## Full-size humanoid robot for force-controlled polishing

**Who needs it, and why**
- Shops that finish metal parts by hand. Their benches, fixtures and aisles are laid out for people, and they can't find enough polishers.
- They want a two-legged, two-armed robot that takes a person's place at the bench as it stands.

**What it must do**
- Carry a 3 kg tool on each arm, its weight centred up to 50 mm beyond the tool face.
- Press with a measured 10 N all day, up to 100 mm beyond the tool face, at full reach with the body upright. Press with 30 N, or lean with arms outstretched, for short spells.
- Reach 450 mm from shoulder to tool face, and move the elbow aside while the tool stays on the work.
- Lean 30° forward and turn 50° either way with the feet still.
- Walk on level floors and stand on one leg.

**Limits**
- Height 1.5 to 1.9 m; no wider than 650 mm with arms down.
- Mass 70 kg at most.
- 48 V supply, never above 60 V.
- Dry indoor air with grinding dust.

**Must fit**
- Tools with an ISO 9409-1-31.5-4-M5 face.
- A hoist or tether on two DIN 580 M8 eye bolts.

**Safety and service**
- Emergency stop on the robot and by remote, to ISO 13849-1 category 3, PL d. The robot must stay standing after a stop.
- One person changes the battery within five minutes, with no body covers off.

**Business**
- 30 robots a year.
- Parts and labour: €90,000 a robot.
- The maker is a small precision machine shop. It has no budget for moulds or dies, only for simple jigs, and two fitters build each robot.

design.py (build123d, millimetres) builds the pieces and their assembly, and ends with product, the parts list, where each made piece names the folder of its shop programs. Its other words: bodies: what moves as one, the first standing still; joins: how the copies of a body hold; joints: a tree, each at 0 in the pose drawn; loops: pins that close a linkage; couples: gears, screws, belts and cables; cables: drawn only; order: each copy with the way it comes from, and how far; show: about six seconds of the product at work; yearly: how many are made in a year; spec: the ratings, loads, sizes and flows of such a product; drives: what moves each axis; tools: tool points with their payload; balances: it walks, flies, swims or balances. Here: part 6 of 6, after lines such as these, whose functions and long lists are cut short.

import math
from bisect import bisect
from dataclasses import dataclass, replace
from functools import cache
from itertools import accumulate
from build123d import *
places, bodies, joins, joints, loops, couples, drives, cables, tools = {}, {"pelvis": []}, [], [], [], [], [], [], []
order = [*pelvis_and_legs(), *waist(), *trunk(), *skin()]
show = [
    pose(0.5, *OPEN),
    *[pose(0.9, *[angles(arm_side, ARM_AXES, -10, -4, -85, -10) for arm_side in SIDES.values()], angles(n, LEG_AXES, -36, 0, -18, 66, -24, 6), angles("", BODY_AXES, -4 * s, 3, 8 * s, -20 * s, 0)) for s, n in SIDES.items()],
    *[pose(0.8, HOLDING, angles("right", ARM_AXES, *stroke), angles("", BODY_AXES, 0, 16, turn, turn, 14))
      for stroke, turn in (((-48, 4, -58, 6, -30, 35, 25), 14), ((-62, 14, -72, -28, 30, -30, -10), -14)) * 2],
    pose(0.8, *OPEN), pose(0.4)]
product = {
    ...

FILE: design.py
    # Rails. 48 V battery, 100 A peak: from the 80 A fuse and the protection board inside its case, through the dock to the power board, on 8 AWG.
    #   The charging socket and the power button go through the dock to the protection board's port and switch input; the button turns the whole robot on and off.
    #   A shift takes a change of packs, or the charger left plugged in.
    # 48 V drives, behind two contactors in series, one fused branch each: each leg 30 A and the waist 15 A on 12 AWG, each arm 10 A on 18 AWG, the neck 3 A on 24 AWG, all in FEP.
    #   A branch is chained from driver to driver; where its wire gets thinner (18 AWG below the knees, 20 AWG below the elbows), the driver before it fuses the onward socket.
    #   In legs and waist the two 12 AWG wires have a plug with 40 A contacts, and the signal cord beside them (a 24 AWG logic pair and two EtherCAT pairs) one of its own; each passes the 14 bore.
    #   The controller holds each branch under twice its fuse for a second at most, and all together under 100 A.
    #   Each driver runs its module's motor by three wires to the socket on its open face, its brake (24 V, made on the driver) by two pins, and reads both encoders.
    #   Braking flows back into the battery; when that is full or cut off, the chopper, on a 15 A branch, holds the rail under 56 V.
    # 48 V computer, fused at 3 A ahead of the contactors: 63 W with the camera (PoE; the microphones hang on its USB port). Its cord to the junction carries data only.
    # 48 V logic and brakes, fused at 10 A ahead of the contactors, on 16 AWG to the junction's own input: brakes 11 x 9 + 12 x 6 + 8 x 4 W, drivers 31 x 2 W, sensors 5 W; 270 W, 6.9 A at 39 V.
    #   The junction sends it with the EtherCAT pairs, fused at 2 A a port: down each leg to its foot's sensor (61 W, 1.6 A at 39 V), down each arm to its force sensor (51 W),
    #   through the waist to the inertial sensor (34 W), and up the neck (12 W).
    # 12 V, 1.5 A, from the board's step-down converter: both fans, the light board, the safety controller, and through it the contactors' coils.
    #   The stop button's two contacts and the radio pendant go to the safety controller on two channels. It has the computer set both feet down, and after half a second
    #   switches the torque off and drops both contactors, whose mirror contacts it reads; the brakes close. The pendant resets it, and frees the brakes while it is held.
    # A joint's cable is a loose bundle of fine-stranded wires with no jacket, which wind round each other over the whole hollow shaft; below the knees and in arms and neck it is drawn as one cord, and all plugs with their sockets
    # A cable is laid once both its modules are mounted: the hatch plugs come out for that, and the seals, tube bushes and grommets are slit.
    "cables": cables,
    "order": order,
    "show": show,
    "spec": {"grams": 60000, "volts": 48, "mates": [["Tool flange-1", "PCD 31.5"], ["Tool flange-2", "PCD 31.5"]]},
}
